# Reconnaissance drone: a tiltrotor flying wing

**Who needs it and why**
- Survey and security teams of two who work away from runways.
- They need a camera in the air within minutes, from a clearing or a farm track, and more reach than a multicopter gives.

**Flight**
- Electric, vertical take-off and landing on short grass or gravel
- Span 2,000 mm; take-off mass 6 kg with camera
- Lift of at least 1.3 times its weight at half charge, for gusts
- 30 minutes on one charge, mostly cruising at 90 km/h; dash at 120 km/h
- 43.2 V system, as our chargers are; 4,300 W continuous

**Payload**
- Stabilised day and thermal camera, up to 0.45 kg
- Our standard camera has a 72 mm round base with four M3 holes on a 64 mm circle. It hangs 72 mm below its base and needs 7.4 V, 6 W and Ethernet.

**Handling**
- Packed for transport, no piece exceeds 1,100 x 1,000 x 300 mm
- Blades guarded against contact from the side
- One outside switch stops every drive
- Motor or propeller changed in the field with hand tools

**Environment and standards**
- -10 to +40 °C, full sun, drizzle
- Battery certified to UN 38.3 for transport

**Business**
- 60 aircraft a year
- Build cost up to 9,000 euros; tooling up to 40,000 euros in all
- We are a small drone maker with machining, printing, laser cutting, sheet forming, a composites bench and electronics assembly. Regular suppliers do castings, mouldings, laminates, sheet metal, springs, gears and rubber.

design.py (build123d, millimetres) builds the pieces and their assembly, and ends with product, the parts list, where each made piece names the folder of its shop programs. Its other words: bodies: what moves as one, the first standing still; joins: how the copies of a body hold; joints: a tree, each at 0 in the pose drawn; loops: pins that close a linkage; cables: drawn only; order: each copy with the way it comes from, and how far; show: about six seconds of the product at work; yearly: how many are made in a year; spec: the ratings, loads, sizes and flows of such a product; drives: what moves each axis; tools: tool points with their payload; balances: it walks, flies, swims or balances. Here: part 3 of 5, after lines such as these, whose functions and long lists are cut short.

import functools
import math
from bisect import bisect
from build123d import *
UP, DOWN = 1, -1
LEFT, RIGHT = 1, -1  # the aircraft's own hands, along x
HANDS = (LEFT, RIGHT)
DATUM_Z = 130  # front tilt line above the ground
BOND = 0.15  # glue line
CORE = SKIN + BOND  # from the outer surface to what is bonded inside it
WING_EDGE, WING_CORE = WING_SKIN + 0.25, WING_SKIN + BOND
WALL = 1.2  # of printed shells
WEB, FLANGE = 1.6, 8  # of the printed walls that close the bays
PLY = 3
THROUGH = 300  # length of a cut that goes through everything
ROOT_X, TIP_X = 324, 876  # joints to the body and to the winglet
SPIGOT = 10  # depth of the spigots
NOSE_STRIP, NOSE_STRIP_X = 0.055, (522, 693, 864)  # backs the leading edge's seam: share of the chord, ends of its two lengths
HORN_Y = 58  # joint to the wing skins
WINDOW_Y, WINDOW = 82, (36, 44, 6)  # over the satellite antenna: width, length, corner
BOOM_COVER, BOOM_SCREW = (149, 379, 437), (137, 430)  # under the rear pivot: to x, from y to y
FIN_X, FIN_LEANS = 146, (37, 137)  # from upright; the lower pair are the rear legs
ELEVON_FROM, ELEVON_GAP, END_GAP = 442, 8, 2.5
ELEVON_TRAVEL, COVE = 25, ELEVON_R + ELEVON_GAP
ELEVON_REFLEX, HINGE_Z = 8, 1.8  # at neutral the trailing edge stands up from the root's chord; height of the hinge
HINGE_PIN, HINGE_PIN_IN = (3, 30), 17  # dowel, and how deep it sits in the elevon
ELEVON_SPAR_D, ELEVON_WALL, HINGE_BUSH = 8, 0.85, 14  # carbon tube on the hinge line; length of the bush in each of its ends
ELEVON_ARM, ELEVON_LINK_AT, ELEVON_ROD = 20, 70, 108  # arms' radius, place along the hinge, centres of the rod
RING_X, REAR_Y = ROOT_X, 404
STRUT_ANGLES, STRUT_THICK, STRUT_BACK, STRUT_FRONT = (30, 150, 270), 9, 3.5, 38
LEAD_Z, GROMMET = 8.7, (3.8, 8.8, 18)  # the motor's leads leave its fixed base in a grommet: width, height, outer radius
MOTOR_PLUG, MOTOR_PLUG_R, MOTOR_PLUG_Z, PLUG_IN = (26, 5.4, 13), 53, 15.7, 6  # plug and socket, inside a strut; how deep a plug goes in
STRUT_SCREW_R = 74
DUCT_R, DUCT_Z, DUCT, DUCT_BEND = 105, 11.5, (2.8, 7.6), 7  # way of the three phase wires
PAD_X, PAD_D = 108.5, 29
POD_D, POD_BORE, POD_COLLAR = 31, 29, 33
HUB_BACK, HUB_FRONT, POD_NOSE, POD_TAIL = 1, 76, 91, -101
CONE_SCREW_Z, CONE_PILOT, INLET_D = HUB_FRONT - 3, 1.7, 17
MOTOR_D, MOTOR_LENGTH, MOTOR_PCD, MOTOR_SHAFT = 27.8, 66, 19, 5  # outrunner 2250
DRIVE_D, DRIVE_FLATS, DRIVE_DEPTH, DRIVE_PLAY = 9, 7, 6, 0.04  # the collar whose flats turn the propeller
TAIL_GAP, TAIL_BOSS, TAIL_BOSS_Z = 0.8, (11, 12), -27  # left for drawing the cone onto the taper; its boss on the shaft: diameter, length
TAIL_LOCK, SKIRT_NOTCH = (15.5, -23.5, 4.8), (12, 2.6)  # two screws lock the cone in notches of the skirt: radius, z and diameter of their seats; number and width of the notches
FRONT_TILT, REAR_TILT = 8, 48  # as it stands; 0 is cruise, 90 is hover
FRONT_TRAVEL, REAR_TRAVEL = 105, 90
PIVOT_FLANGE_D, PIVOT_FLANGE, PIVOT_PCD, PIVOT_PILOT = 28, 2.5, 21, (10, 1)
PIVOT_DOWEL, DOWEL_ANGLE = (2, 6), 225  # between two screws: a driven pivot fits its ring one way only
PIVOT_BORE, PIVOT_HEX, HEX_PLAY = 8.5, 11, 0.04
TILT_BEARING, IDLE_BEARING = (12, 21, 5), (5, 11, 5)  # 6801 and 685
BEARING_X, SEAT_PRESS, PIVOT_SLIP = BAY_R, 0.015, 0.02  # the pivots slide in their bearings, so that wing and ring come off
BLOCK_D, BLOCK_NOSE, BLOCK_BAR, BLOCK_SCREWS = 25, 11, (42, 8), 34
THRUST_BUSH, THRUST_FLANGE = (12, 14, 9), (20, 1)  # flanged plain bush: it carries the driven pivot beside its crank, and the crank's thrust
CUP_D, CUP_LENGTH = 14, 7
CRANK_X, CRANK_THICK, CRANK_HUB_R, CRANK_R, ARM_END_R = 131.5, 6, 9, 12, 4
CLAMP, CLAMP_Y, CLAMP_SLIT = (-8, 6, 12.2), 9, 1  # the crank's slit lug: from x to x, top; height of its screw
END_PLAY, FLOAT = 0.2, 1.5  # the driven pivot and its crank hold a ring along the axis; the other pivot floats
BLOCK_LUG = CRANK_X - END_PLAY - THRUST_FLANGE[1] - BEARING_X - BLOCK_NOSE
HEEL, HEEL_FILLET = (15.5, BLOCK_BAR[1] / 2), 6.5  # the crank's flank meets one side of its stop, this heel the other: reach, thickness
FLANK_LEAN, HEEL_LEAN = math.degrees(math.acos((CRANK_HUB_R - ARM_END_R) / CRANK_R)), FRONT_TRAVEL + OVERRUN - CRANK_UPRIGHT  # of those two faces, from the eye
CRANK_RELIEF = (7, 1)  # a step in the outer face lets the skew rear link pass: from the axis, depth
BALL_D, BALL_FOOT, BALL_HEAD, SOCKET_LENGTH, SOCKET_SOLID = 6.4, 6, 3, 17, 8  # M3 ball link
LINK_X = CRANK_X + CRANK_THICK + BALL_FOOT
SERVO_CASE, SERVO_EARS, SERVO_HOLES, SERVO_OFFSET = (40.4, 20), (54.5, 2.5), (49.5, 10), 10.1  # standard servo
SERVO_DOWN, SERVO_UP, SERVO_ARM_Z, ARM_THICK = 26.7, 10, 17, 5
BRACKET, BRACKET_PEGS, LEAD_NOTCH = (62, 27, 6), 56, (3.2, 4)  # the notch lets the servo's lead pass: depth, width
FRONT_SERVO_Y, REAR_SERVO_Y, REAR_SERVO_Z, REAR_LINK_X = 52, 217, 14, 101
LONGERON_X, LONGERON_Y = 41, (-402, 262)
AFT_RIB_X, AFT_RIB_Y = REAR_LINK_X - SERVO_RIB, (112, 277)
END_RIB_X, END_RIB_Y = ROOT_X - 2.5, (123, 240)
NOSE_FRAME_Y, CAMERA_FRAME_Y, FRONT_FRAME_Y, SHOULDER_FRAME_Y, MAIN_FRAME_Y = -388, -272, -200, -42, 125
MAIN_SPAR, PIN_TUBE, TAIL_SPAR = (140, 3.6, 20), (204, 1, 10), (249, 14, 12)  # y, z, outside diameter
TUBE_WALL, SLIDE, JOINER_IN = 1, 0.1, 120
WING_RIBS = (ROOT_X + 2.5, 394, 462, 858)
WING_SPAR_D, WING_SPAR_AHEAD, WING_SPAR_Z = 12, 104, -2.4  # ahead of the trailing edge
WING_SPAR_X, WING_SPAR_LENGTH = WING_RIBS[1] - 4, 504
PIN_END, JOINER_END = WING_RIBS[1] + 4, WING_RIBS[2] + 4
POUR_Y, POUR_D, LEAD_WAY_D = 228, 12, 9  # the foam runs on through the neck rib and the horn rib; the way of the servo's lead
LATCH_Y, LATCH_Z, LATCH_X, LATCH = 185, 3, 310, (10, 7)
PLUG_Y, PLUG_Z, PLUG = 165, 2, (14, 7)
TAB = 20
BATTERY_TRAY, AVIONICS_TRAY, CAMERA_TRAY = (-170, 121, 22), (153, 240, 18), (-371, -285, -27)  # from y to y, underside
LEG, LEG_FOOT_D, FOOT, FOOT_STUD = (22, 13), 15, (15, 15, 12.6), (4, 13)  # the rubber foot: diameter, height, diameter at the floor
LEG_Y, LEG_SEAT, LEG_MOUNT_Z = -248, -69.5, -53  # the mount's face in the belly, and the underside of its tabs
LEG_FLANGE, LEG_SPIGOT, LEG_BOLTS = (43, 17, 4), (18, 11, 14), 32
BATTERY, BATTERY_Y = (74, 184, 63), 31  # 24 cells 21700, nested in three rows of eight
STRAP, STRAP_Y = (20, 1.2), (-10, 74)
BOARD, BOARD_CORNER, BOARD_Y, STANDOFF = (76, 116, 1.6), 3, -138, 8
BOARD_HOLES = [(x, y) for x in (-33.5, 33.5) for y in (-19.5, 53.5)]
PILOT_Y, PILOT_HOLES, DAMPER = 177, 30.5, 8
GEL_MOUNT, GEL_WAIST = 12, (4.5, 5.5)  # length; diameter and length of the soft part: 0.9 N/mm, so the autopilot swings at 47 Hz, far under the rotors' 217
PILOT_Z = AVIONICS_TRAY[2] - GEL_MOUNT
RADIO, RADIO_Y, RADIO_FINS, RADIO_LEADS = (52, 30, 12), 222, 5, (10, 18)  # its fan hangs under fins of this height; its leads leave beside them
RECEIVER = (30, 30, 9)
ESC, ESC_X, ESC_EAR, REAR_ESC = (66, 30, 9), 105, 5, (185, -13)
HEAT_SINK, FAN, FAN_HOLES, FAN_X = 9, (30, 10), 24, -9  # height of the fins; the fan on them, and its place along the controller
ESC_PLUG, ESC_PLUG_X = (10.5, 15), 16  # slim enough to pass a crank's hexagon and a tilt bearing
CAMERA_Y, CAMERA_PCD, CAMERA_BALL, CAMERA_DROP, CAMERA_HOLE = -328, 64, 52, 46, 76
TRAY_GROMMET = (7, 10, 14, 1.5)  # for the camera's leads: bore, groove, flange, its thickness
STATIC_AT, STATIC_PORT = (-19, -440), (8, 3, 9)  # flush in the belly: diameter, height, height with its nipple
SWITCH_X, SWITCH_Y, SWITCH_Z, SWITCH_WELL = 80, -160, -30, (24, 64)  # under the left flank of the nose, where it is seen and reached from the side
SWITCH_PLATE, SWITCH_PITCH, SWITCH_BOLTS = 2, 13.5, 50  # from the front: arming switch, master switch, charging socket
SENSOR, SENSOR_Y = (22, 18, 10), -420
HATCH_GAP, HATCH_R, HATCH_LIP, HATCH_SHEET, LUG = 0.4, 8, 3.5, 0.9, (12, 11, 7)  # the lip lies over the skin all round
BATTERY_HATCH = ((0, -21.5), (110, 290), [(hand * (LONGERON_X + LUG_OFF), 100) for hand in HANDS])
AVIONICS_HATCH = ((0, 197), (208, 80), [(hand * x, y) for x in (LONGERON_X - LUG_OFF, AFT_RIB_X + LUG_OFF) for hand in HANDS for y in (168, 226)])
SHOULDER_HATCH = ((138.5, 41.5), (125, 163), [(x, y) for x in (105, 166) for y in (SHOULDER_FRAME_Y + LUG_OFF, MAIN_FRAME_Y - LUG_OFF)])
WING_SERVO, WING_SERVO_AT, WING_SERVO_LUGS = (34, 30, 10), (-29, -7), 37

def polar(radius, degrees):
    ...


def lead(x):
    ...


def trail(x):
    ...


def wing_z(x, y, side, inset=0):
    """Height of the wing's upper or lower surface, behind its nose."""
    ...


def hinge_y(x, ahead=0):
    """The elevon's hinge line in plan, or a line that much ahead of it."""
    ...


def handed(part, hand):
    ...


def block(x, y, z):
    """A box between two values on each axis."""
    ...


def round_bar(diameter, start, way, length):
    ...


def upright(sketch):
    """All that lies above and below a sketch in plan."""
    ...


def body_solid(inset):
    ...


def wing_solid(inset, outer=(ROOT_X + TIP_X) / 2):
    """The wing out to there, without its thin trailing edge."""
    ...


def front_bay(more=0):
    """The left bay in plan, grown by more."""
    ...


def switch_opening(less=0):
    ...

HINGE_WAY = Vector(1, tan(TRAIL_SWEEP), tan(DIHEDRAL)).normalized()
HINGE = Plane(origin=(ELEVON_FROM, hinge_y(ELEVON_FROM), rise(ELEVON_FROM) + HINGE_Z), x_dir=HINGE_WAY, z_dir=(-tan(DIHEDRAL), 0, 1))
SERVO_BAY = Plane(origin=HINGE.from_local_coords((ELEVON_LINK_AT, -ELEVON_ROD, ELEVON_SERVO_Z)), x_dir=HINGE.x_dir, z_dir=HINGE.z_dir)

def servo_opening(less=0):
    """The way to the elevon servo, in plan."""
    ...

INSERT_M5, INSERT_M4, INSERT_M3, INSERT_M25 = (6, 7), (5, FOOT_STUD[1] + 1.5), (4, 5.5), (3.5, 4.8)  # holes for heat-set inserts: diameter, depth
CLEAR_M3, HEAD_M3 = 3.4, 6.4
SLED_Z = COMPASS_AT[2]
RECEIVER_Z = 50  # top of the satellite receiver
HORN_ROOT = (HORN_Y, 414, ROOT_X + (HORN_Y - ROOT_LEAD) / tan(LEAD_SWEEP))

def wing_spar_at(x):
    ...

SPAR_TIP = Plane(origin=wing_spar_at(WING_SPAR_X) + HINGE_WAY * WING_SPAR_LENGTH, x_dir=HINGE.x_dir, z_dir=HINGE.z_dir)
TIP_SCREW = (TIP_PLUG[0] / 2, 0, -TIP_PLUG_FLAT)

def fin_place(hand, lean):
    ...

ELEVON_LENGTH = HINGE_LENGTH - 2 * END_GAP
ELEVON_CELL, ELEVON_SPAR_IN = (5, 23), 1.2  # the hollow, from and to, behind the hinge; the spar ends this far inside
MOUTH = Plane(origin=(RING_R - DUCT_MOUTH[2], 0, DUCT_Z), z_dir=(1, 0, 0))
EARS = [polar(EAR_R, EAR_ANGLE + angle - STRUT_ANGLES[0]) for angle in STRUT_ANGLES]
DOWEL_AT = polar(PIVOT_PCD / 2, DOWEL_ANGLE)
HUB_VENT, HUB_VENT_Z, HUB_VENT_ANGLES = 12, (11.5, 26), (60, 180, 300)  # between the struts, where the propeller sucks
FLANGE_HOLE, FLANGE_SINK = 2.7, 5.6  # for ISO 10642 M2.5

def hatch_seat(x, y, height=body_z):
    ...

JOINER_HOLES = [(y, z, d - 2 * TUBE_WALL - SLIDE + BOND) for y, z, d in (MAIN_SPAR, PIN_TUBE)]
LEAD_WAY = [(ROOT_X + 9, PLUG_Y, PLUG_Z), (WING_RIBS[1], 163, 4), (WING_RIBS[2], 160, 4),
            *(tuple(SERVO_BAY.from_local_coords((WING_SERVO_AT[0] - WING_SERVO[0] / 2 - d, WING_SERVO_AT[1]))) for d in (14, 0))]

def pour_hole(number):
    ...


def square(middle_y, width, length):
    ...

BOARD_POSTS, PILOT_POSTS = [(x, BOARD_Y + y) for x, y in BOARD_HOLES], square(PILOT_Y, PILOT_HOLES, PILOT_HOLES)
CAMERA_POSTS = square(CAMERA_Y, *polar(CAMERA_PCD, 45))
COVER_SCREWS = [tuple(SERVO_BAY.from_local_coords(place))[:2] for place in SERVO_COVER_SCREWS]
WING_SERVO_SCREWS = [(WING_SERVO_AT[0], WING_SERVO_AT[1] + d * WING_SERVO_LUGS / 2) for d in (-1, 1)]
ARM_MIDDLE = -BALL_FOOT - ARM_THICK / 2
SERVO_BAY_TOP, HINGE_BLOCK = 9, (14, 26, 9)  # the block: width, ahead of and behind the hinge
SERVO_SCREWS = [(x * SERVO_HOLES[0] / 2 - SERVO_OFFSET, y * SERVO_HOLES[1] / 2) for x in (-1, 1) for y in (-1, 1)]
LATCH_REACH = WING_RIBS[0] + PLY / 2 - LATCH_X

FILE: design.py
def make_wing_latch():
    """A tongue that reaches from the wing into the body, where one screw holds it."""
    with BuildPart() as latch:
        add(block((-6, LATCH_REACH), (-LATCH[0] / 2, LATCH[0] / 2), (0, LATCH[1])))
        chamfer(latch.edges().group_by(Axis.X)[0], 1)
        add(block((LATCH_REACH, LATCH_REACH + 2.5), (-LATCH[0], LATCH[0]), (-2, LATCH[1] + 2)))
        Hole(INSERT_M3[0] / 2)
    return latch.part


def make_latch_seat():
    with BuildPart() as seat:
        add(block((-7, END_RIB_X - PLY / 2 - LATCH_X), (-LATCH[0], LATCH[0]), (-4, LATCH[1])))
        Box(THROUGH, LATCH[0] + 0.6, 2 * LATCH[1], align=(Align.CENTER, Align.CENTER, Align.MIN), mode=Mode.SUBTRACT)
        Hole(CLEAR_M3 / 2)
    return seat.part


LEG_SCREWS = [(0, way * LEG_BOLTS / 2) for way in (-1, 1)]


def make_leg_mount():
    """A cross of webs, tabbed into both longerons and bonded to the camera bulkhead and the belly; the leg plugs into it from outside."""
    top, half, ahead = LEG_MOUNT_Z + PLY, LONGERON_X - PLY / 2, CAMERA_FRAME_Y + PLY / 2 - LEG_Y
    with BuildPart() as mount:
        with BuildSketch(Plane.XY.offset(LEG_SEAT)):
            SlotOverall(*LEG_FLANGE[:2], rotation=90)
        extrude(amount=INSERT_M3[1] + 1)
        with BuildSketch(Plane.XY.offset(LEG_SEAT)):
            SlotOverall(LEG_SPIGOT[0] + 5, LEG_SPIGOT[1] + 5, rotation=90)
        extrude(amount=top - LEG_SEAT)
        with BuildSketch(Plane.XY.offset(top)):
            Polygon((-half, TAB / 2), (-half, -TAB / 2), (-TAB / 2, ahead), (TAB / 2, ahead), (half, -TAB / 2), (half, TAB / 2), align=None)
        extrude(amount=-WEB)
        with BuildSketch(Plane.XZ):
            Polygon((-half, top + 6), (-half, LEG_MOUNT_Z - 2), (-6, LEG_SEAT + 4), (6, LEG_SEAT + 4), (half, LEG_MOUNT_Z - 2), (half, top + 6), align=None)
        extrude(amount=1.2, both=True)
        add([block((x, x + PLY + 2), (-TAB / 2, TAB / 2), (LEG_MOUNT_Z, top)) for x in (half - 2, -half - PLY)])
        add([block((x - 1, x + 1), (ahead, 0), (LEG_SEAT + 4, top)) for x in (-5, 5)])
        add(block((-TAB / 2, TAB / 2), (ahead, ahead + 2), (LEG_SEAT + 4, top)))
        with BuildSketch(Plane.XY.offset(LEG_SEAT)):
            SlotOverall(LEG_SPIGOT[0] + 0.3, LEG_SPIGOT[1] + 0.3, rotation=90)
        extrude(amount=LEG_SPIGOT[2] + 1, mode=Mode.SUBTRACT)
        add([round_bar(INSERT_M3[0], (x, y, LEG_SEAT), (0, 0, 1), INSERT_M3[1]) for x, y in LEG_SCREWS], mode=Mode.SUBTRACT)
        add(round_bar(6, (*LEG_SCREWS[0], top), (0, 0, -1), WEB), mode=Mode.SUBTRACT)  # powder escapes
    return mount.part


def make_nose_leg():
    """Its spigot takes the bending; two screws hold it in from below."""
    sole, under = FOOT[1] - DATUM_Z, LEG_SEAT - LEG_FLANGE[2]
    with BuildPart() as leg:
        for z, size in ((sole, (LEG_FOOT_D + 1, LEG_FOOT_D)), (under, LEG)):
            with BuildSketch(Plane.XY.offset(z)):
                SlotOverall(*size, rotation=90)
        loft()
        with BuildSketch(Plane.XY.offset(under)):
            SlotOverall(*LEG_FLANGE[:2], rotation=90)
            with Locations(LEG_SCREWS):
                Circle(CLEAR_M3 / 2, mode=Mode.SUBTRACT)
        extrude(amount=LEG_FLANGE[2])
        with BuildSketch(Plane.XY.offset(LEG_SEAT)):
            SlotOverall(*LEG_SPIGOT[:2], rotation=90)
        extrude(amount=LEG_SPIGOT[2])
        chamfer(leg.edges().group_by(Axis.Z)[-1], 1)
        add(round_bar(INSERT_M4[0], (0, 0, sole), (0, 0, 1), INSERT_M4[1]), mode=Mode.SUBTRACT)
    return leg.part


SWITCH_SCREWS = [(SWITCH_X, SWITCH_Y + way * SWITCH_BOLTS / 2, SWITCH_Z) for way in (-1, 1)]
SWITCH_HOLES = [(SWITCH_X, SWITCH_Y + k * SWITCH_PITCH, SWITCH_Z) for k in (-1, 0, 1)]
SWITCH_BUSH, SOCKET_BUSH = 7, 8


def make_switch_well():
    """Sinks the switch plate into the belly."""
    with BuildPart() as flange:
        extrude(switch_opening(-3).moved(Pos(0, 0, SWITCH_Z)), amount=-DATUM_Z)
        add(body_solid(CORE), mode=Mode.INTERSECT)
        add(body_solid(CORE + WALL), mode=Mode.SUBTRACT)
    with BuildPart() as well:
        extrude(switch_opening().moved(Pos(0, 0, SWITCH_Z + WALL)), amount=-DATUM_Z)
        add(body_solid(0), mode=Mode.INTERSECT)
        add(flange.part)
        extrude(switch_opening(WALL).moved(Pos(0, 0, SWITCH_Z)), amount=-DATUM_Z, mode=Mode.SUBTRACT)
        add([round_bar(2 * INSERT_M3[0], at, (0, 0, 1), INSERT_M3[1] + 1) for at in SWITCH_SCREWS])
        add([round_bar(INSERT_M3[0], at, (0, 0, 1), INSERT_M3[1]) for at in SWITCH_SCREWS], mode=Mode.SUBTRACT)
        with BuildSketch(Plane.XY.offset(SWITCH_Z)):
            with Locations((SWITCH_X, SWITCH_Y)):
                RectangleRounded(15, 3 * SWITCH_PITCH, 4)
        extrude(amount=WALL, mode=Mode.SUBTRACT)
    return well.part


def make_switch_plate():
    """Comes out from below with both switches and the charging socket."""
    with BuildPart() as plate:
        extrude(switch_opening(WALL + 0.3).moved(Pos(0, 0, SWITCH_Z)), amount=-SWITCH_PLATE)
        for at, d in zip(SWITCH_SCREWS + SWITCH_HOLES, (CLEAR_M3, CLEAR_M3, SWITCH_BUSH + 0.3, SWITCH_BUSH + 0.3, SOCKET_BUSH + 0.3)):
            add(round_bar(d, at, (0, 0, -1), SWITCH_PLATE), mode=Mode.SUBTRACT)
    return plate.part


def make_camera_well():
    """Bonded into the belly and up against the camera tray, it shuts the body off from the camera's hole."""
    with BuildPart() as well:
        with BuildSketch(Plane((0, CAMERA_Y, CAMERA_TRAY[2]))):
            Circle(CAMERA_HOLE / 2 - BOND)
            Circle(CAMERA_HOLE / 2 - BOND - HATCH_SHEET, mode=Mode.SUBTRACT)
        extrude(amount=-DATUM_Z)
        add(body_solid(0), mode=Mode.INTERSECT)
    return well.part


# ---------------------------------------------------------------- Machined parts of the tilt joints
# z points away from the ring along the tilt axis, x along the crank.

PIVOT_SEAT = BEARING_X - PAD_X
PIVOT_LENGTH = CRANK_X + CRANK_THICK - PAD_X


def pivot_profile(kind):
    """Radius and z of a pivot's outside, from the pilot to the end. kind: hollow (driven), wire or idle."""
    bore, _, width = IDLE_BEARING if kind == "idle" else TILT_BEARING
    r, step, journal = (bore - PIVOT_SLIP) / 2, PIVOT_SEAT - FLOAT * (kind != "hollow"), PIVOT_SEAT + width
    shoulder, pilot, flange = bore / 2 + 0.7, PIVOT_PILOT[0] / 2, PIVOT_FLANGE_D / 2
    start = [(pilot - 0.3, -PIVOT_PILOT[1]), (pilot, 0.3 - PIVOT_PILOT[1]), (pilot, 0), (flange, 0), (flange, PIVOT_FLANGE - 0.4), (flange - 0.4, PIVOT_FLANGE),
             (shoulder, PIVOT_FLANGE), (shoulder, step), (r, step)]
    if kind == "idle":
        return start + [(r, journal + 0.3), (r - 0.7, journal + 1)]
    return start + [(r, journal + FLOAT), (r - 0.02, journal + FLOAT + 0.5), (r - 0.02, PIVOT_LENGTH - 0.8), (r - 0.82, PIVOT_LENGTH)]


def hexagon(flats):
    """Its flats face x."""
    with BuildSketch() as shape:
        RegularPolygon(flats / 2, 6, major_radius=False, rotation=30)
    return shape.sketch


def pivot(kind):
    outside, r = pivot_profile(kind), 0 if kind == "idle" else PIVOT_BORE / 2
    with BuildPart() as part:
        with BuildSketch(Plane.XZ):
            Polygon((r, outside[0][1]), *outside, (r, outside[-1][1]), align=None)
        revolve(axis=Axis.Z)
        with Locations((0, 0, PIVOT_FLANGE)):
            with PolarLocations(PIVOT_PCD / 2, 4):
                add(Solid.make_cone(FLANGE_HOLE / 2, FLANGE_SINK / 2, (FLANGE_SINK - FLANGE_HOLE) / 2, Plane.XY.offset((FLANGE_HOLE - FLANGE_SINK) / 2)), mode=Mode.SUBTRACT)
                Cylinder(FLANGE_HOLE / 2, 3 * PIVOT_FLANGE, mode=Mode.SUBTRACT)
        if kind == "hollow":  # a hexagon drives the crank, which stops on its shoulders
            with BuildSketch(Plane.XY.offset(PIVOT_LENGTH)):
                Circle(PIVOT_FLANGE_D / 2)
                add(hexagon(PIVOT_HEX - HEX_PLAY), mode=Mode.SUBTRACT)
            extrude(amount=-CRANK_THICK, mode=Mode.SUBTRACT)
            add(round_bar(PIVOT_DOWEL[0], (*DOWEL_AT, 0), (0, 0, 1), PIVOT_FLANGE), mode=Mode.SUBTRACT)  # reamed H7
    return part.part


def make_hollow_pivot():
    return pivot("hollow")


def make_wire_pivot():
    return pivot("wire")


def make_idle_pivot():
    return pivot("idle")


BLOCK_SHOULDER_D, BLOCK_BOSS_D, LEAD_IN = 18, THRUST_FLANGE[0], 0.4
BLOCK_SHOULDER_END = BLOCK_NOSE + BLOCK_LUG - (THRUST_BUSH[2] - THRUST_FLANGE[1])  # where the bush's seat begins


def block_outline(boss=BLOCK_BOSS_D):
    with BuildSketch() as shape:
        Circle(boss / 2)
        RectangleRounded(*BLOCK_BAR, 1)
        fillet([v for v in shape.vertices() if abs(abs(v.Y) - BLOCK_BAR[1] / 2) < 0.01 and abs(v.X) < boss / 2], 2.2)
    return shape.sketch


def make_bearing_block():
    _, seat, width = TILT_BEARING
    with BuildPart() as part:
        Cylinder(BLOCK_D / 2, BLOCK_NOSE, align=(Align.CENTER, Align.CENTER, Align.MIN))
        with BuildSketch(Plane.XY.offset(BLOCK_NOSE)):
            add(block_outline())
        extrude(amount=BLOCK_LUG)
        Hole(THRUST_BUSH[1] / 2)  # H7 for the bush
        Cylinder(BLOCK_SHOULDER_D / 2, 2 * BLOCK_SHOULDER_END, mode=Mode.SUBTRACT)
        Cylinder((seat - SEAT_PRESS) / 2, 2 * width, mode=Mode.SUBTRACT)  # N7 for a 6801
        rims = part.edges().filter_by(GeomType.CIRCLE).group_by(Axis.Z)
        chamfer([rims[end].filter_by(lambda rim: rim.is_closed).sort_by(SortBy.RADIUS)[0] for end in (0, -1)], LEAD_IN)
        for x in (-BLOCK_SCREWS / 2, BLOCK_SCREWS / 2):
            add(round_bar(CLEAR_M3, (x, -BLOCK_D, BLOCK_NOSE + BLOCK_LUG / 2), (0, 1, 0), 2 * BLOCK_D), mode=Mode.SUBTRACT)
    return part.part


CUP_SHOULDER_D = 9


def make_bearing_cup():
    seat, width = IDLE_BEARING[1] - SEAT_PRESS, IDLE_BEARING[2]  # N7 for a 685
    with BuildPart() as cup:
        with BuildSketch(Plane.XZ):
            Polygon((seat / 2 + LEAD_IN, 0), (CUP_D / 2, 0), (CUP_D / 2, CUP_LENGTH), (CUP_SHOULDER_D / 2, CUP_LENGTH), (CUP_SHOULDER_D / 2, width), (seat / 2, width), (seat / 2, LEAD_IN), align=None)
        revolve(axis=Axis.Z)
    return cup.part

def arm_outline(hub_r, reach):
    """A hub and an eye, joined by their tangents."""
    lean = math.degrees(math.acos((hub_r - ARM_END_R) / reach))
    (hx, hy), (ex, ey) = polar(hub_r, lean), polar(ARM_END_R, lean)
    with BuildSketch() as shape:
        with BuildLine():
            ThreePointArc((hx, hy), (-hub_r, 0), (hx, -hy))
            Line((hx, -hy), (reach + ex, -ey))
            ThreePointArc((reach + ex, -ey), (reach + ARM_END_R, 0), (reach + ex, ey))
            Line((reach + ex, ey), (hx, hy))
        make_face()
    return shape.sketch


def crank_outline():
    """Hub, eye and clamp lug, joined by their tangents, and the heel."""
    back, front, top = CLAMP
    (hx, hy), (ex, ey) = (polar(radius, -FLANK_LEAN) for radius in (CRANK_HUB_R, ARM_END_R))
    low = (back, -math.sqrt(CRANK_HUB_R**2 - back**2))
    with BuildSketch() as shape:
        with BuildLine():
            ThreePointArc(low, (0, -CRANK_HUB_R), (hx, hy))
            Line((hx, hy), (CRANK_R + ex, ey))
            eye = ThreePointArc((CRANK_R + ex, ey), (CRANK_R + ARM_END_R, 0), Vector(CRANK_R, 0) + Vector(polar(ARM_END_R, 40)))
            Polyline(eye @ 1, (front, top), (back, top), low)
        make_face()
        Rectangle(*HEEL, rotation=-90 - HEEL_LEAN, align=(Align.MIN, Align.MIN))
        fillet([v for v in shape.vertices() if v.X < 0 and math.hypot(v.X, v.Y) < CRANK_HUB_R + 0.1], HEEL_FILLET)
    return shape.sketch


def make_crank():
    """A screw across the slit draws its hexagon tight on the pivot."""
    screw_at = (0, CLAMP_Y, CRANK_THICK / 2)
    with BuildPart() as crank:
        extrude(crank_outline(), amount=CRANK_THICK)
        extrude(hexagon(PIVOT_HEX), amount=CRANK_THICK, mode=Mode.SUBTRACT)
        add(block((-CLAMP_SLIT / 2, CLAMP_SLIT / 2), (0, THROUGH), (0, CRANK_THICK)), mode=Mode.SUBTRACT)
        add(block((-THROUGH, THROUGH), (-THROUGH, -CRANK_RELIEF[0]), (CRANK_THICK - CRANK_RELIEF[1], CRANK_THICK)), mode=Mode.SUBTRACT)
        with Locations((CRANK_R, 0)):
            Hole(1.5)  # M3
        add(round_bar(3, screw_at, (1, 0, 0), CRANK_R), mode=Mode.SUBTRACT)  # M3
        add(round_bar(CLEAR_M3, screw_at, (-1, 0, 0), CRANK_R), mode=Mode.SUBTRACT)
    return crank.part


def make_power_board():
    with BuildPart() as board:
        with BuildSketch():
            RectangleRounded(*BOARD[:2], BOARD_CORNER)
            with Locations(BOARD_HOLES):
                Circle(1.6, mode=Mode.SUBTRACT)
        extrude(amount=BOARD[2])
    return board.part


# ---------------------------------------------------------------- Bought parts

ON_BASE = (Align.CENTER, Align.CENTER, Align.MIN)
HANGING = (Align.CENTER, Align.CENTER, Align.MAX)


def tube(outside, bore, length, start=0, lead_in=0):
    with BuildPart() as part:
        with BuildSketch(Plane.XY.offset(start)):
            Circle(outside / 2)
            if bore:
                Circle(bore / 2, mode=Mode.SUBTRACT)
        extrude(amount=length)
        if lead_in:
            chamfer(part.edges().group_by(Axis.Z)[0].sort_by(SortBy.LENGTH)[-1], lead_in)
    return part.part


def screw(d, length, head):
    """head: its outline as radius and z, from the shank upward."""
    top = head[-1][1]
    with BuildPart() as part:
        with BuildSketch(Plane.XZ):
            Polygon((0, -length), (0.4 * d, -length), (d / 2, 0.1 * d - length), *head, (0, top), align=None)
        revolve(axis=Axis.Z)
        with BuildSketch(Plane.XY.offset(top)):
            RegularPolygon(d / 3.1, 6, major_radius=False)
        extrude(amount=-0.35 * d, mode=Mode.SUBTRACT)
    return part.part


def button_screw(d, length):  # ISO 7380
    return screw(d, length, [(d / 2, 0), (0.95 * d, 0), (0.95 * d, 0.08 * d), (0.76 * d, 0.36 * d), (0.42 * d, 0.55 * d)])


def sunk_screw(d, length):  # ISO 10642
    return screw(d, length, [(d / 2, -0.62 * d), (1.12 * d, 0)])


@functools.cache
def wing_core():
    """Rigid foam, poured into the closed wing; waxed cores keep the servo's bay and the way of its lead free. Its thin edges are left out."""
    inner, outer, stop = WING_RIBS[0] + PLY / 2 + BOND, WING_RIBS[-1] - PLY / 2 - BOND, PLY / 2 + BOND
    horn_end, hinge_x = HORN_Y + SPIGOT, ELEVON_FROM - HINGE_BLOCK[0] - 2 * BOND
    front = [(x, lead(x) + NOSE_STRIP * (trail(x) - lead(x)) + 0.9) for x in (HORN_ROOT[2], outer)]
    back = [(x, hinge_y(x, COVE + PLY + BOND)) for x in (outer, ELEVON_FROM + 0.3)] + [(x, HINGE.origin.Y - HINGE_BLOCK[1] - 0.3) for x in (ELEVON_FROM + 0.3, hinge_x)]
    with BuildSketch() as plan:
        Polygon((inner, horn_end), (front[0][0] - 10, horn_end), *front, *back, *[(x, trail(x) - 30) for x in (hinge_x, inner)], align=None)
        add(front_bay(FLANGE + 0.3), mode=Mode.SUBTRACT)
    with BuildPart() as bay:
        add(upright(servo_opening(-1.3)))
        split(bisect_by=SERVO_BAY.offset(SERVO_BAY_TOP + 0.3), keep=Keep.BOTTOM)
    with BuildPart() as core:
        add(wing_solid(WING_CORE, TIP_X))
        add(upright(plan.sketch), mode=Mode.INTERSECT)
        for k in (1, 2):
            y, z, d = pour_hole(k)
            add(block((WING_RIBS[k] - stop, WING_RIBS[k] + stop), (0, THROUGH), (-DATUM_Z, DATUM_Z)) - round_bar(d - 2 * BOND, (0, y, z), (1, 0, 0), TIP_X), mode=Mode.SUBTRACT)
        add([round_bar(d + BOND, (0, y, z), (1, 0, 0), end + BOND) for (y, z, d), end in zip(JOINER_HOLES, (JOINER_END, PIN_END))], mode=Mode.SUBTRACT)
        add(round_bar(WING_SPAR_D + 2 * BOND, wing_spar_at(WING_SPAR_X - BOND), HINGE_WAY, WING_SPAR_LENGTH), mode=Mode.SUBTRACT)
        add(block((ROOT_X, ROOT_X + 12), (PLUG_Y - PLUG[0] / 2 - 1, LATCH_Y + LATCH[0] + 0.5), (LATCH_Z - LATCH[1], LATCH_Z + LATCH[1])), mode=Mode.SUBTRACT)
        for first, last in zip(map(Vector, LEAD_WAY), map(Vector, LEAD_WAY[1:])):
            add(round_bar(LEAD_WAY_D, first - (last - first).normalized(), last - first, (last - first).length + 2), mode=Mode.SUBTRACT)
        add(bay.part, mode=Mode.SUBTRACT)
    return core.part


def make_left_wing_core():
    return wing_core()


def make_right_wing_core():
    return handed(wing_core(), RIGHT)


def make_thrust_bush():
    """The face that bears on the block lies at z = 0."""
    bore, outside, length = THRUST_BUSH
    with BuildPart() as bush:
        add(tube(outside, bore, length - THRUST_FLANGE[1], THRUST_FLANGE[1] - length, lead_in=0.8))
        add(tube(THRUST_FLANGE[0], bore, THRUST_FLANGE[1]))
    return bush.part


def make_tapping_screw():  # 2.2 x 6.5
    return screw(2.2, 6.5, [(1.1, 0), (2.1, 0), (2.1, 1), (1.4, 1.8)])


def nut(d, flats, height, collar=0):
    with BuildPart() as part:
        with BuildSketch():
            RegularPolygon(flats / 2, 6, major_radius=False)
        extrude(amount=height)
        Cylinder(0.46 * flats, height + collar, align=ON_BASE)
        Hole(d / 2)
    return part.part


def insert(d, length):
    return tube(d + 1, d, length, -length)


def bearing_ring(size, outer):
    bore, outside, width = size
    step = 0.32 * (outside - bore)
    return tube(outside, bore + step + 0.5, width) if outer else tube(bore + step, bore, width)


def post(rubber):
    """A rubber damper or a brass standoff: M3 stud above, M3 tapped hole below."""
    with BuildPart() as part:
        with BuildSketch():
            Circle(4) if rubber else RegularPolygon(2.75, 6, major_radius=False)
        extrude(amount=-DAMPER)
        Cylinder(1.5, 8, align=ON_BASE)
        add(round_bar(3, (0, 0, -DAMPER), (0, 0, 1), 5.5), mode=Mode.SUBTRACT)
    return part.part


def make_gel_mount():
    """A waist of silicone gel between a plate with an M3 stud and a cup with an M3 hole."""
    with BuildPart() as mount:
        Cylinder(4, 1, align=HANGING)
        Cylinder(GEL_WAIST[0] / 2, 1 + GEL_WAIST[1], align=HANGING)
        add(tube(7, 0, GEL_MOUNT - 1 - GEL_WAIST[1], -GEL_MOUNT))
        Cylinder(1.5, 8, align=ON_BASE)
        add(tube(3, 0, 4.8, -GEL_MOUNT), mode=Mode.SUBTRACT)
    return mount.part


def make_thumb_screw():  # DIN 464 M3 x 6
    with BuildPart() as part:
        add([tube(3, 0, 6, -6, lead_in=0.3), tube(6, 0, 5), tube(12, 0, 2.5, 5, lead_in=0.3)])
    return part.part


def make_tray_grommet():
    bore, groove, flange, thickness = TRAY_GROMMET
    with BuildPart() as grommet:
        add([tube(flange, bore, thickness, -thickness), tube(groove, bore, PLY), tube(flange, bore, thickness, PLY)])
    return grommet.part


MOTOR_BASE, STATOR_STACK, MOTOR_THREAD = 11, 50, 4.5
MOTOR_SCREWS = [polar(MOTOR_PCD / 2, 45 + 90 * k) for k in range(4)]
SHAFT_END = TAIL_BOSS_Z - 8


def make_motor_stator():
    """Base, bearing tube and wound stator; z as in the ring."""
    with BuildPart() as stator:
        add(tube(MOTOR_D, MOTOR_SHAFT + 0.1, MOTOR_BASE, STRUT_BACK))
        add(tube(9, MOTOR_SHAFT + 0.1, MOTOR_LENGTH - 4, STRUT_BACK))
        with BuildSketch(Plane.XY.offset(STRUT_BACK + MOTOR_BASE + 2)):
            Circle(11)
            Circle(4, mode=Mode.SUBTRACT)
            with PolarLocations(9, 12):
                Rectangle(6, 0.9, mode=Mode.SUBTRACT)
        extrude(amount=STATOR_STACK)
        with BuildSketch(Plane.XY.offset(STRUT_BACK + MOTOR_BASE)):  # outlets of the cooling air
            with PolarLocations(11, len(HUB_VENT_ANGLES), HUB_VENT_ANGLES[0]):
                Rectangle(10, 13)
        extrude(amount=-6, mode=Mode.SUBTRACT)
        for x, y in MOTOR_SCREWS:
            add(round_bar(3, (x, y, STRUT_BACK), (0, 0, 1), MOTOR_THREAD), mode=Mode.SUBTRACT)
    return stator.part


def make_lead_grommet():
    """Sheathes the motor's three leads where they pass the hub's wall."""
    with BuildPart() as grommet:
        with BuildSketch(Plane.YZ.offset(MOTOR_D / 2)):
            with Locations((0, LEAD_Z)):
                SlotOverall(GROMMET[1], GROMMET[0], rotation=90)
                SlotOverall(DUCT[1] - 0.4, DUCT[0] - 0.4, rotation=90, mode=Mode.SUBTRACT)
        extrude(amount=GROMMET[2] - MOTOR_D / 2)
    return grommet.part


def plug_half(socket):
    """One half of the flat plug in a strut; the motor's half lies toward -x."""
    length, width, height = MOTOR_PLUG
    with BuildPart() as half:
        with BuildSketch(Plane.YZ):
            RectangleRounded(width, height, 1)
        extrude(amount=length / 2 if socket else -length / 2)
        with BuildSketch(Plane.YZ) as shroud:  # two cut corners key it
            Rectangle(width - 1.6, height - 1.6)
            chamfer(shroud.vertices().group_by(Axis.Y)[-1], 1)
        extrude(amount=PLUG_IN, mode=Mode.SUBTRACT if socket else Mode.ADD)
    return half.part


def make_motor_rotor():
    """Bell with its magnets and six fan vanes, and the shaft that leaves through the base."""
    top = STRUT_BACK + MOTOR_LENGTH
    with BuildPart() as rotor:
        with BuildSketch(Plane.XY.offset(top)):
            Circle(MOTOR_D / 2)
            with PolarLocations(8.2, 6):
                Circle(3.5, mode=Mode.SUBTRACT)
        extrude(amount=-2.8)
        add(tube(MOTOR_D, 22.5, MOTOR_LENGTH - MOTOR_BASE - 3.3, STRUT_BACK + MOTOR_BASE + 0.5))
        add(tube(MOTOR_SHAFT, 0, top - SHAFT_END, SHAFT_END))
        add(tube(DRIVE_D, 0, STRUT_BACK - HUB_BACK - 0.2, HUB_BACK))
        with BuildSketch(Plane.XY.offset(HUB_BACK)):
            Circle(DRIVE_D / 2)
            Rectangle(DRIVE_FLATS, 2 * DRIVE_D, mode=Mode.INTERSECT)
        extrude(amount=-HUB_BACK - DRIVE_DEPTH)
    return rotor.part


def make_tilt_servo():
    with BuildPart() as case:
        with BuildSketch(Plane.XY.offset(-SERVO_DOWN)):
            with Locations((-SERVO_OFFSET, 0)):
                RectangleRounded(*SERVO_CASE, 1)
        extrude(amount=SERVO_DOWN + SERVO_UP)
        with BuildSketch():
            with Locations((-SERVO_OFFSET, 0)):
                RectangleRounded(SERVO_EARS[0], SERVO_CASE[1], 1.6)
            with Locations(SERVO_SCREWS):
                Circle(2.2, mode=Mode.SUBTRACT)
        extrude(amount=SERVO_EARS[1])
        with BuildSketch(Plane.XY.offset(SERVO_UP)):  # covers over the last two gears
            Circle(6.5)
            with Locations((-8, 0)):
                Circle(5)
        extrude(amount=1.6)
        add(tube(6, 0, 9, SERVO_UP - 6), mode=Mode.SUBTRACT)
    return case.part


def servo_output(reach, face):
    """The 25-tooth spline with its clamped metal arm, whose outer face lies at z = face."""
    with BuildPart() as output:
        with BuildSketch(Plane.XY.offset(face)):
            add(arm_outline(4.5, reach))
            with Locations((reach, 0)):
                Circle(1.5, mode=Mode.SUBTRACT)
        extrude(amount=-ARM_THICK)
        add(tube(5.9, 0, 12.9, face - 12.9))
    return output.part


def make_wing_servo():
    """It lies flat; the output is on x."""
    with BuildPart() as case:
        with Locations(WING_SERVO_AT):
            Box(*WING_SERVO)
        with BuildSketch():
            with Locations(WING_SERVO_AT):
                SlotCenterToCenter(WING_SERVO_LUGS, 7, rotation=90)
            with Locations(WING_SERVO_SCREWS):
                Circle(1.4, mode=Mode.SUBTRACT)
        extrude(amount=1, both=True)
        add(round_bar(6, (0, 0, 0), (-1, 0, 0), BALL_FOOT + 13), mode=Mode.SUBTRACT)
    return case.part


def make_link_ball():
    with BuildPart() as ball:
        Sphere(BALL_D / 2, rotation=(0, 0, 90))
        add(tube(4.4, 0, BALL_FOOT + BALL_HEAD, -BALL_FOOT))
        Box(THROUGH, THROUGH, 2 * BALL_FOOT + 1, mode=Mode.INTERSECT)
        add(block((-9, 9), (-9, 9), (BALL_HEAD, 9)), mode=Mode.SUBTRACT)
        Hole(1.55)
    return ball.part


def make_link_socket():
    with BuildPart() as socket:
        Cylinder(4.4, 3.4)
        add(block((3, SOCKET_SOLID), (-2, 2), (-1.7, 1.7)))
        add(round_bar(5, (SOCKET_SOLID - 1, 0, 0), (1, 0, 0), SOCKET_LENGTH - SOCKET_SOLID + 1))
        Sphere(BALL_D / 2 + 0.04, mode=Mode.SUBTRACT)
        add(round_bar(3, (SOCKET_SOLID, 0, 0), (1, 0, 0), SOCKET_LENGTH), mode=Mode.SUBTRACT)
    return socket.part


def case(size, corner=2):
    with BuildPart() as part:
        with BuildSketch():
            RectangleRounded(*size[:2], corner)
        extrude(amount=size[2])
    return part.part


def make_battery():
    with BuildPart() as pack:
        Box(*BATTERY, align=HANGING)
        fillet(pack.edges().filter_by(Axis.Y), 6)
    return pack.part


def make_strap():
    with BuildPart() as strap:
        for more, mode in ((STRAP[1], Mode.ADD), (0, Mode.SUBTRACT)):
            with BuildSketch(Plane.XZ) as loop:
                with Locations((0, PLY + more)):
                    Rectangle(BATTERY[0] + 2 * more, BATTERY[2] + PLY + 2 * more, align=(Align.CENTER, Align.MAX))
                fillet(loop.vertices().group_by(Axis.Y)[0], 6 + more)
            extrude(amount=STRAP[0] / 2, both=True, mode=mode)
    return strap.part


FAN_SCREWS, FAN_Z = [(FAN_X + way * FAN_HOLES / 2, way * FAN_HOLES / 2) for way in (-1, 1)], ESC[2] + HEAT_SINK
RADIO_FAN_X, RADIO_FAN_Z = (RADIO[0] - FAN[0]) / 2, RADIO[2] + RADIO_FINS
RADIO_SCREWS = [(x - FAN_X + RADIO_FAN_X, y) for x, y in FAN_SCREWS]


def make_fan():
    """Its outlet lies at z = 0."""
    with BuildPart() as fan:
        with BuildSketch():
            RectangleRounded(FAN[0], FAN[0], 3)
            Circle(13.8, mode=Mode.SUBTRACT)
            with GridLocations(FAN_HOLES, FAN_HOLES, 2, 2):
                Circle(1.6, mode=Mode.SUBTRACT)
        extrude(amount=FAN[1])
        Cylinder(8, FAN[1] - 0.5, align=ON_BASE)
        Box(FAN[0] - 1, 1.5, 1, align=ON_BASE)
        Box(1.5, FAN[0] - 1, 1, align=ON_BASE)
        with PolarLocations(10.3, 7):
            add(Solid.make_box(5.6, 0.7, 8, Plane((-2.8, 0, -4))).moved(Location((0, 0, 5.5), (40, 0, 0))))
    return fan.part


def plug_nose(lead_in=0):
    """A flat keys it."""
    return tube(ESC_PLUG[0] - 1.5, 0, PLUG_IN, -PLUG_IN, lead_in) & block((-THROUGH, ESC_PLUG[0] / 3), (-THROUGH, THROUGH), (-THROUGH, 0))


def make_controller_plug():
    with BuildPart() as plug:
        add([tube(ESC_PLUG[0], 0, ESC_PLUG[1]), plug_nose(lead_in=0.5)])
    return plug.part


def heat_sink():
    """Fins along y, and four bosses for a fan."""
    with BuildSketch() as fins:
        with GridLocations(3.6, 1, 9, 1):
            Rectangle(1, FAN[0] - 1)
        with GridLocations(FAN_HOLES, FAN_HOLES, 2, 2):
            Circle(2.8)
    return fins.sketch


def make_radio():
    """Its fins run across the body, so that the fan does not blow on the autopilot's barometer."""
    with BuildPart() as radio:
        add(case(RADIO))
        with BuildSketch(Plane((RADIO_FAN_X, 0, RADIO[2]))):
            add(heat_sink(), rotation=90)
        extrude(amount=RADIO_FINS)
        add([round_bar(3, (x, y, RADIO_FAN_Z), (0, 0, -1), RADIO_FINS) for x, y in RADIO_SCREWS], mode=Mode.SUBTRACT)
    return radio.part


def make_speed_controller():
    """Potted, with a finned heat sink for its fan and a keyed socket for the motor."""
    with BuildPart() as esc:
        add(case(ESC))
        with BuildSketch(Plane((FAN_X, 0, ESC[2]))):
            add(heat_sink())
        extrude(amount=HEAT_SINK)
        add([round_bar(3, (x, y, FAN_Z), (0, 0, -1), 6) for x, y in FAN_SCREWS], mode=Mode.SUBTRACT)
        add(Pos(ESC_PLUG_X, 0, ESC[2]) * plug_nose(), mode=Mode.SUBTRACT)
        for d in (-1, 1):
            add(round_bar(CLEAR_M3, (d * BRACKET_PEGS / 2, 0, 0), (0, 0, 1), ESC_EAR), mode=Mode.SUBTRACT)
            add(round_bar(HEAD_M3, (d * BRACKET_PEGS / 2, 0, ESC_EAR), (0, 0, 1), ESC[2] - ESC_EAR), mode=Mode.SUBTRACT)
    return esc.part


PILOT, SERVO_SOCKET, SIGNAL_SOCKET, RAIL_SOCKET = (64, 46, 2), (8.2, 3), (9, 4.4), (16, 7.4)  # sockets: 3 pins at 2.54, JST GH, Micro-Fit 2 x 5
PILOT_SOCKETS = {"controller": (26, -18, SERVO_SOCKET), "elevon": (26, -12, SERVO_SOCKET), "tilt": (26, -6, SERVO_SOCKET), "rear": (26, 1, SERVO_SOCKET),  # on both sides
                 "signals": (5.3, -16, SIGNAL_SOCKET), "camera": (5.3, -7, SIGNAL_SOCKET), "rails": (0, 6, RAIL_SOCKET), "radio": (0, 18, SIGNAL_SOCKET)}
PILOT_DEEP, SOCKET_DEEP = 12, 4


def make_autopilot():
    """It hangs under its gel mounts, with keyed sockets that face the hatch."""
    with BuildPart() as pilot:
        Box(*PILOT, align=HANGING)
        Box(22, PILOT[1] - 2, PILOT_DEEP, align=HANGING)
        with GridLocations(PILOT[0] - 12, 1, 2, 1):  # servo banks
            Box(12, PILOT[1] - 2, PILOT_DEEP, align=HANGING)
        for x, y, size in PILOT_SOCKETS.values():
            with Locations([(side, y, -PILOT_DEEP) for side in {x, -x}]):
                Box(*size, 2 * SOCKET_DEEP, mode=Mode.SUBTRACT)
        with GridLocations(PILOT_HOLES, PILOT_HOLES, 2, 2):
            Hole(1.6)
    return pilot.part


CAMERA_NECK, CAMERA_CHEEK = 12, 20


def make_camera_base():
    with BuildPart() as base:
        Cylinder(CAMERA_PCD / 2 + 4, 2, align=HANGING)
        Cylinder(20, CAMERA_NECK, align=HANGING)
        with PolarLocations(CAMERA_PCD / 2, 4, 45):
            Hole(1.6)
        add(tube(12.1, 0, 8.1, -CAMERA_NECK), mode=Mode.SUBTRACT)
    return base.part


def make_camera_yoke():
    with BuildPart() as yoke:
        with BuildSketch(Plane.YZ):
            with Locations((0, -CAMERA_DROP)):
                Circle(13)
                Rectangle(26, CAMERA_DROP - CAMERA_NECK - 0.2, align=(Align.CENTER, Align.MIN))
        extrude(amount=CAMERA_CHEEK + 7, both=True)
        Cylinder(CAMERA_CHEEK + 7.5, THROUGH, mode=Mode.INTERSECT)
        add(block((-CAMERA_CHEEK - 0.2, CAMERA_CHEEK + 0.2), (-THROUGH, THROUGH), (-THROUGH, -CAMERA_NECK - 6)), mode=Mode.SUBTRACT)
        add(tube(12, 0, 9, -CAMERA_NECK - 1))
        add(round_bar(10.1, (-CAMERA_CHEEK - 5, 0, -CAMERA_DROP), (1, 0, 0), 2 * CAMERA_CHEEK + 10), mode=Mode.SUBTRACT)
    return yoke.part


def make_camera_ball():
    with BuildPart() as ball:
        Sphere(CAMERA_BALL / 2, rotation=(0, 90, 0))
        add(block((-CAMERA_CHEEK, CAMERA_CHEEK), (4 - CAMERA_BALL / 2, THROUGH), (-THROUGH, THROUGH)), mode=Mode.INTERSECT)
        add(round_bar(10, (-CAMERA_CHEEK - 4.8, 0, 0), (1, 0, 0), 2 * CAMERA_CHEEK + 9.6))
        for x, d in ((-5, 14), (8, 8)):  # day and thermal lenses
            add(round_bar(d, (x, 6 - CAMERA_BALL / 2, 0), (0, -1, 0), 5), mode=Mode.SUBTRACT)
    return ball.part


def make_wing_socket():
    with BuildPart() as socket:
        add(block((-10, -0.5), (-PLUG[0] / 2, PLUG[0] / 2), (-PLUG[1] / 2, PLUG[1] / 2)))
        Box(14, PLUG[0] - 3, PLUG[1] - 3, mode=Mode.SUBTRACT)
    return socket.part


def make_wing_plug():
    with BuildPart() as plug:
        add(block((0.5, 9), (-PLUG[0] / 2, PLUG[0] / 2), (-PLUG[1] / 2, PLUG[1] / 2)))
        Box(13, PLUG[0] - 3.2, PLUG[1] - 3.2)
    return plug.part


SWITCH_TAGS = square(0, 5, 4)


def make_switch():
    """The face that bears on its panel lies at z = 0."""
    with BuildPart() as switch:
        Cylinder(5, 10, align=HANGING)
        Cylinder(SWITCH_BUSH / 2, 6, align=ON_BASE)
        Cylinder(2, 10, align=ON_BASE)
        with Locations([(x, y, -10) for x, y in SWITCH_TAGS]):
            Box(2, 0.6, 5, align=HANGING)
    return switch.part


def make_charging_socket():
    """With its cap on; the face that bears on its panel lies at z = 0."""
    with BuildPart() as socket:
        Cylinder(5.5, 15, align=HANGING)
        Cylinder(SOCKET_BUSH / 2, 10, align=ON_BASE)
    return socket.part


def make_wire_bush():
    with BuildPart() as bush:
        Cylinder(PIVOT_BORE / 2 - 0.05, 6, align=HANGING)
        with Locations((0, 0, -2), (0, 0, -4.5)):  # barbs
            Cone(PIVOT_BORE / 2 - 0.05, PIVOT_BORE / 2 + 0.04, 1, align=HANGING)
        Cylinder(PIVOT_BORE / 2 + 1, 0.8, align=ON_BASE)
        Hole(PIVOT_BORE / 2 - 0.5)
    return bush.part


def make_foot():
    with BuildPart() as foot:
        Cone(FOOT[2] / 2, FOOT[0] / 2, FOOT[1], align=HANGING)
        fillet(foot.edges().group_by(Axis.Z)[0], 0.9)
        Cylinder(FOOT_STUD[0] / 2, FOOT_STUD[1], align=ON_BASE)
    return foot.part


def make_static_port():
    with BuildPart() as port:
        Cylinder(STATIC_PORT[0] / 2, STATIC_PORT[1], align=ON_BASE)
        Cylinder(1.5, STATIC_PORT[2], align=ON_BASE)
        Hole(0.6)
    return port.part


# ---------------------------------------------------------------- Where the pieces sit

DATUM = Pos(0, 0, DATUM_Z)
OVER = Rot(180, 0, 0)


def place(origin, z=(0, 0, 1), x=None):
    return DATUM * Plane(origin=origin, z_dir=z, x_dir=x).location


def pair(*places, flip="y"):
    """Places on the left, then their mirror images; flip is the axis along which the piece is symmetric."""
    images = []
    for plane in map(Plane, places):
        origin, x, z = (Vector(-v.X, v.Y, v.Z) for v in (plane.origin, plane.x_dir, plane.z_dir))
        images.append(Plane(origin=origin, x_dir=-x if flip == "x" else x, z_dir=-z if flip == "z" else z).location)
    return [*places, *images]


def each(places, *offsets):
    return [at * offset for at in places for offset in offsets]


def spot(at, point=(0, 0, 0)):
    return (at * Pos(point)).position


def heading(at, way=(0, 0, 1)):
    return spot(at, way) - at.position


# The three nacelles: middle, tilt, side of the wires, side of the crank, whether the crank points up or down
STATIONS = ["left", "right", "rear"]
MIDDLES = [Vector(RING_X, 0, 0), Vector(-RING_X, 0, 0), Vector(0, REAR_Y, 0)]
TILTS, TRAVELS = (FRONT_TILT, FRONT_TILT, REAR_TILT), (FRONT_TRAVEL, FRONT_TRAVEL, REAR_TRAVEL)
WIRE_SIDES, CRANK_SIDES, CRANK_WAYS, SPINS = (RIGHT, LEFT, RIGHT), (RIGHT, LEFT, LEFT), (UP, UP, DOWN), (1, -1, 1)
BLADE_PHASE = 30

RINGS = [DATUM * Pos(middle) * Rot(90 - tilt, 0, 0) for middle, tilt in zip(MIDDLES, TILTS)]
HUBS = [ring * Rot(0, 0, 90 - side * (90 - STRUT_ANGLES[0])) for ring, side in zip(RINGS, WIRE_SIDES)]
ROTORS = each(RINGS, Rot(0, 0, BLADE_PHASE))
MOTOR_SCREW_PLACES = each(HUBS, *[Pos(x, y, HUB_BACK) * OVER for x, y in MOTOR_SCREWS])
EAR_HOLES = each(HUBS, *[Pos(x, y, STRUT_BACK) * OVER for x, y in EARS])
DUCT_PLUGS = each(RINGS, *[Rot(0, 0, angle) * MOUTH.location for angle in STRUT_ANGLES[:2]])
CONE_SCREW_PLACES = each(HUBS, *[Pos(0, side * POD_D / 2, CONE_SCREW_Z) * Rot(-90 * side, 0, 0) for side in HANDS])
TAIL_HOLES = each(ROTORS, Pos(0, 0, TAIL_BOSS_Z))
TAIL_LOCKS = each(ROTORS, *[Pos(side * TAIL_LOCK[0], 0, TAIL_LOCK[1]) * Rot(0, 90 * side, 0) for side in HANDS])
MOTOR_PLUGS = each(HUBS, Pos(MOTOR_PLUG_R, 0, MOTOR_PLUG_Z))
STRUT_SCREWS = each(HUBS, Pos(STRUT_SCREW_R, 0, STRUT_BACK) * OVER)


def pad(k, side):
    return RINGS[k] * Plane(origin=(side * PAD_X, 0, 0), x_dir=(0, 1, 1), z_dir=(side, 0, 0)).location


def bearing_place(k, side):
    return place(MIDDLES[k] + Vector(side * BEARING_X, 0, 0), (side, 0, 0), (0, side, 0))


HOLLOW_SIDES = [*enumerate(CRANK_SIDES), (2, WIRE_SIDES[2])]
IDLE_SIDES = [(0, LEFT), (1, RIGHT)]
HOLLOW_PIVOTS, IDLE_PIVOTS = ([pad(*side) for side in sides] for sides in (HOLLOW_SIDES, IDLE_SIDES))
BLOCKS, CUPS = ([bearing_place(*side) for side in sides] for sides in (HOLLOW_SIDES, IDLE_SIDES))
PIVOT_HOLES = each(HOLLOW_PIVOTS + IDLE_PIVOTS, *[Pos(polar(PIVOT_PCD / 2, 90 * k)) for k in range(4)])
BLOCK_HOLES = each(BLOCKS, *[Pos(side * BLOCK_SCREWS / 2, BLOCK_BAR[1] / 2, BLOCK_NOSE + BLOCK_LUG / 2) * Rot(90, 0, 0) for side in HANDS])
WIRE_BUSHES = each([pad(k, side) for k, side in enumerate(WIRE_SIDES)], Pos(0, 0, PIVOT_LENGTH))
DOWELS = each(HOLLOW_PIVOTS[:3], Pos(*DOWEL_AT, PIVOT_FLANGE - PIVOT_DOWEL[1]))
CRANK_SEATS = [at * Pos(0, 0, CRANK_X - PAD_X) * Rot(0, 0, 90 - 90 * way) for at, way in zip(HOLLOW_PIVOTS, CRANK_WAYS)]
CRANKS = [CRANK_SEATS[0], CRANK_SEATS[1] * Pos(0, 0, CRANK_THICK) * OVER, CRANK_SEATS[2]]  # the right one is turned over, so that every heel faces its stop
CLAMP_SCREWS = each(CRANKS, Pos(CLAMP[0], CLAMP_Y, CRANK_THICK / 2) * Rot(0, -90, 0))
THRUST_BUSHES = each(BLOCKS[:3], Pos(0, 0, BLOCK_NOSE + BLOCK_LUG))

ARM_REACH = BALL_FOOT + SERVO_ARM_Z
TILT_SERVOS = [*pair(place((RING_X - LINK_X - ARM_REACH, FRONT_SERVO_Y, 0), (1, 0, 0), (0, -1, 0))), place((REAR_LINK_X - ARM_REACH, REAR_SERVO_Y, REAR_SERVO_Z), (1, 0, 0), (0, 1, 0))]
TILT_ARMS = [Plane(origin=servo.position, z_dir=heading(servo), x_dir=heading(crank, (1, 0, 0))).location for servo, crank in zip(TILT_SERVOS, CRANKS)]
SERVO_HOLE_PLACES = each(TILT_SERVOS, *map(Pos, SERVO_SCREWS))

# Elevons
HINGE_AT, BAY_AT = DATUM * HINGE.location, DATUM * SERVO_BAY.location
ALONG_X = Rot(0, 90, 0)  # z along x, and x downward
ELEVONS = pair(HINGE_AT * Pos(END_GAP, 0, 0) * Rot(ELEVON_REFLEX, 0, 0), flip="z")
ELEVON_SPAR_LENGTH = ELEVON_LENGTH - 2 * ELEVON_SPAR_IN
HINGE_PINS, HINGE_BUSHES = (each(ELEVONS, Pos(depth, 0, 0) * Rot(0, -90, 0), Pos(ELEVON_LENGTH - depth, 0, 0) * ALONG_X) for depth in (HINGE_PIN_IN, ELEVON_SPAR_IN + HINGE_BUSH))
ELEVON_HORNS = pair(HINGE_AT * Pos(ELEVON_LINK_AT + ARM_MIDDLE, 0, 0), flip="x")
HORN_EYES = pair(HINGE_AT * Pos(ELEVON_LINK_AT - BALL_FOOT, 0, -ELEVON_ARM) * ALONG_X)
WING_SERVOS, WING_ARMS = pair(BAY_AT, flip="z"), pair(BAY_AT * ALONG_X)
WING_SERVO_HOLES = pair(*[BAY_AT * Pos(x, y, 1) * OVER for x, y in WING_SERVO_SCREWS])

# Five links, each from a ball on what it moves to a ball on a servo's arm
LINKS = [f"{station} tilt" for station in STATIONS] + ["left elevon", "right elevon"]
MOVED_BALLS = each(CRANK_SEATS, Pos(CRANK_R, 0, CRANK_THICK + BALL_FOOT)) + each(HORN_EYES, Pos(0, 0, BALL_FOOT))
ARM_BALLS = each(TILT_ARMS, Pos(CRANK_R, 0, ARM_REACH)) + each(WING_ARMS, Pos(ELEVON_ARM, 0, 0))
BALLS = MOVED_BALLS + ARM_BALLS
SKEW_BALLS, SAFETY_WASHER = (2, 7), (7, 3.2, 0.5)  # the rear link runs askew; washers keep its sockets on their balls
LINK_SCREWS = [ball * Pos(0, 0, BALL_HEAD + SAFETY_WASHER[2] * (k in SKEW_BALLS)) for k, ball in enumerate(BALLS)]


def socket_place(ball, other):
    along = (other.position - ball.position).normalized()
    return Plane(origin=ball.position, x_dir=along, z_dir=heading(ball) - along * along.dot(heading(ball))).location


SOCKETS = [socket_place(ball, other) for ball, other in zip(BALLS, ARM_BALLS + MOVED_BALLS)]
RODS = each(SOCKETS[:5], Pos(SOCKET_SOLID, 0, 0) * Rot(0, -90, 0))
FRONT_ROD, _, REAR_ROD, WING_ROD, _ = (round((a.position - b.position).length) - 2 * SOCKET_SOLID for a, b in zip(MOVED_BALLS, ARM_BALLS))
ROD_IN = SOCKET_LENGTH - SOCKET_SOLID

# Airframe
FINS = [DATUM * fin_place(hand, lean) for lean in FIN_LEANS for hand in HANDS]
JOINER_X, PIN_X, BODY_SPAR_LENGTH = ROOT_X - JOINER_IN, ROOT_X - JOINER_IN / 2, 2 * END_RIB_X + PLY
WING_PINS = pair(place((PIN_X, *PIN_TUBE[:2]), (1, 0, 0)))
LATCHES = pair(place((LATCH_X, LATCH_Y, LATCH_Z - LATCH[1] / 2), x=(1, 0, 0)))
PLUGS = pair(place((ROOT_X, PLUG_Y, PLUG_Z), x=(1, 0, 0)))
TIP_PLUGS = pair(DATUM * SPAR_TIP.location)
TIP_HOLES = each(TIP_PLUGS, Pos(TIP_SCREW) * OVER)
LEG_AT = DATUM * Pos(0, LEG_Y, 0)
LEG_HOLES = each([LEG_AT], *[Pos(x, y, LEG_SEAT) * OVER for x, y in LEG_SCREWS])
FOOT_AT = LEG_AT * Pos(0, 0, FOOT[1] - DATUM_Z)


def web_places(start, way):
    return pair(place(start, way.rotate(Axis.Z, -90), way), flip="z")


def lug_place(x, y, away):
    """away: from the plywood that takes the peg."""
    return place((x, y, hatch_seat(x, y)), x=Vector(away).rotate(Axis.Z, -90))


def nearest_rib(x):
    return min((hand * rib_x for rib_x in (LONGERON_X, AFT_RIB_X) for hand in HANDS), key=lambda rib_x: abs(rib_x - x))


RIB_LUGS = BATTERY_HATCH[2] + AVIONICS_HATCH[2]
LUGS = [lug_place(x, y, (x - nearest_rib(x), 0)) for x, y in RIB_LUGS] + pair(*[lug_place(x, y, (0, SHOULDER_HATCH[0][1] - y)) for x, y in SHOULDER_HATCH[2]], flip="x")

HATCH_HOLES = each(LUGS + pair(*[DATUM * Pos(x, y, hatch_seat(x, y, wing_z)) for x, y in COVER_SCREWS]), OVER)
THUMB_HOLES = HATCH_HOLES[:len(BATTERY_HATCH[2])]
LOCK_HOLES = each(pair(DATUM * Pos(BOOM_SCREW)) + LATCHES, OVER)

# Equipment
BATTERY_AT = DATUM * Pos(0, BATTERY_Y, BATTERY_TRAY[2])
BOARD_AT = DATUM * Pos(0, BOARD_Y, BATTERY_TRAY[2] - STANDOFF) * Rot(0, 180, 0)
PILOT_AT = DATUM * Pos(0, PILOT_Y, PILOT_Z)
CAMERA_AT = DATUM * Pos(0, CAMERA_Y, CAMERA_TRAY[2] - DAMPER)
CAMERA_BALL_AT = CAMERA_AT * Pos(0, 0, -CAMERA_DROP)
STANDOFFS, GEL_MOUNTS, DAMPERS = ([DATUM * Pos(x, y, which[2]) for x, y in posts] for which, posts in ((BATTERY_TRAY, BOARD_POSTS), (AVIONICS_TRAY, PILOT_POSTS), (CAMERA_TRAY, CAMERA_POSTS)))
POST_SCREWS = [at * Pos(0, 0, -drop) * OVER for posts, drop in ((STANDOFFS, STANDOFF + BOARD[2]), (GEL_MOUNTS, GEL_MOUNT + PILOT[2]), (DAMPERS, DAMPER + PILOT[2])) for at in posts]
ESCS = [*pair(place((ESC_X, SHOULDER_FRAME_Y + PLY / 2, 0), (0, 1, 0), (1, 0, 0))), place((-AFT_RIB_X - PLY / 2, *REAR_ESC), (-1, 0, 0), (0, 1, 0))]
ESC_HOLES = each(ESCS, *[Pos(d * BRACKET_PEGS / 2, 0, -PLY) for d in (-1, 1)])  # on the far face of the plywood
RADIO_AT = DATUM * Pos(0, RADIO_Y, AVIONICS_TRAY[2]) * OVER
FANS = each(ESCS, Pos(FAN_X, 0, FAN_Z)) + [RADIO_AT * Pos(RADIO_FAN_X, 0, RADIO_FAN_Z) * Rot(0, 0, 90)]
FAN_SCREW_PLACES = each(ESCS, *[Pos(x, y, FAN_Z + FAN[1]) for x, y in FAN_SCREWS]) + [RADIO_AT * Pos(x, y, RADIO_FAN_Z + FAN[1]) for x, y in RADIO_SCREWS]
ESC_PLUGS = each(ESCS, Pos(ESC_PLUG_X, 0, ESC[2]))
RECEIVER_AT = DATUM * Pos(0, WINDOW_Y, RECEIVER_Z - RECEIVER[2])
SENSOR_AT = DATUM * Pos(0, SENSOR_Y, SLED_Z)
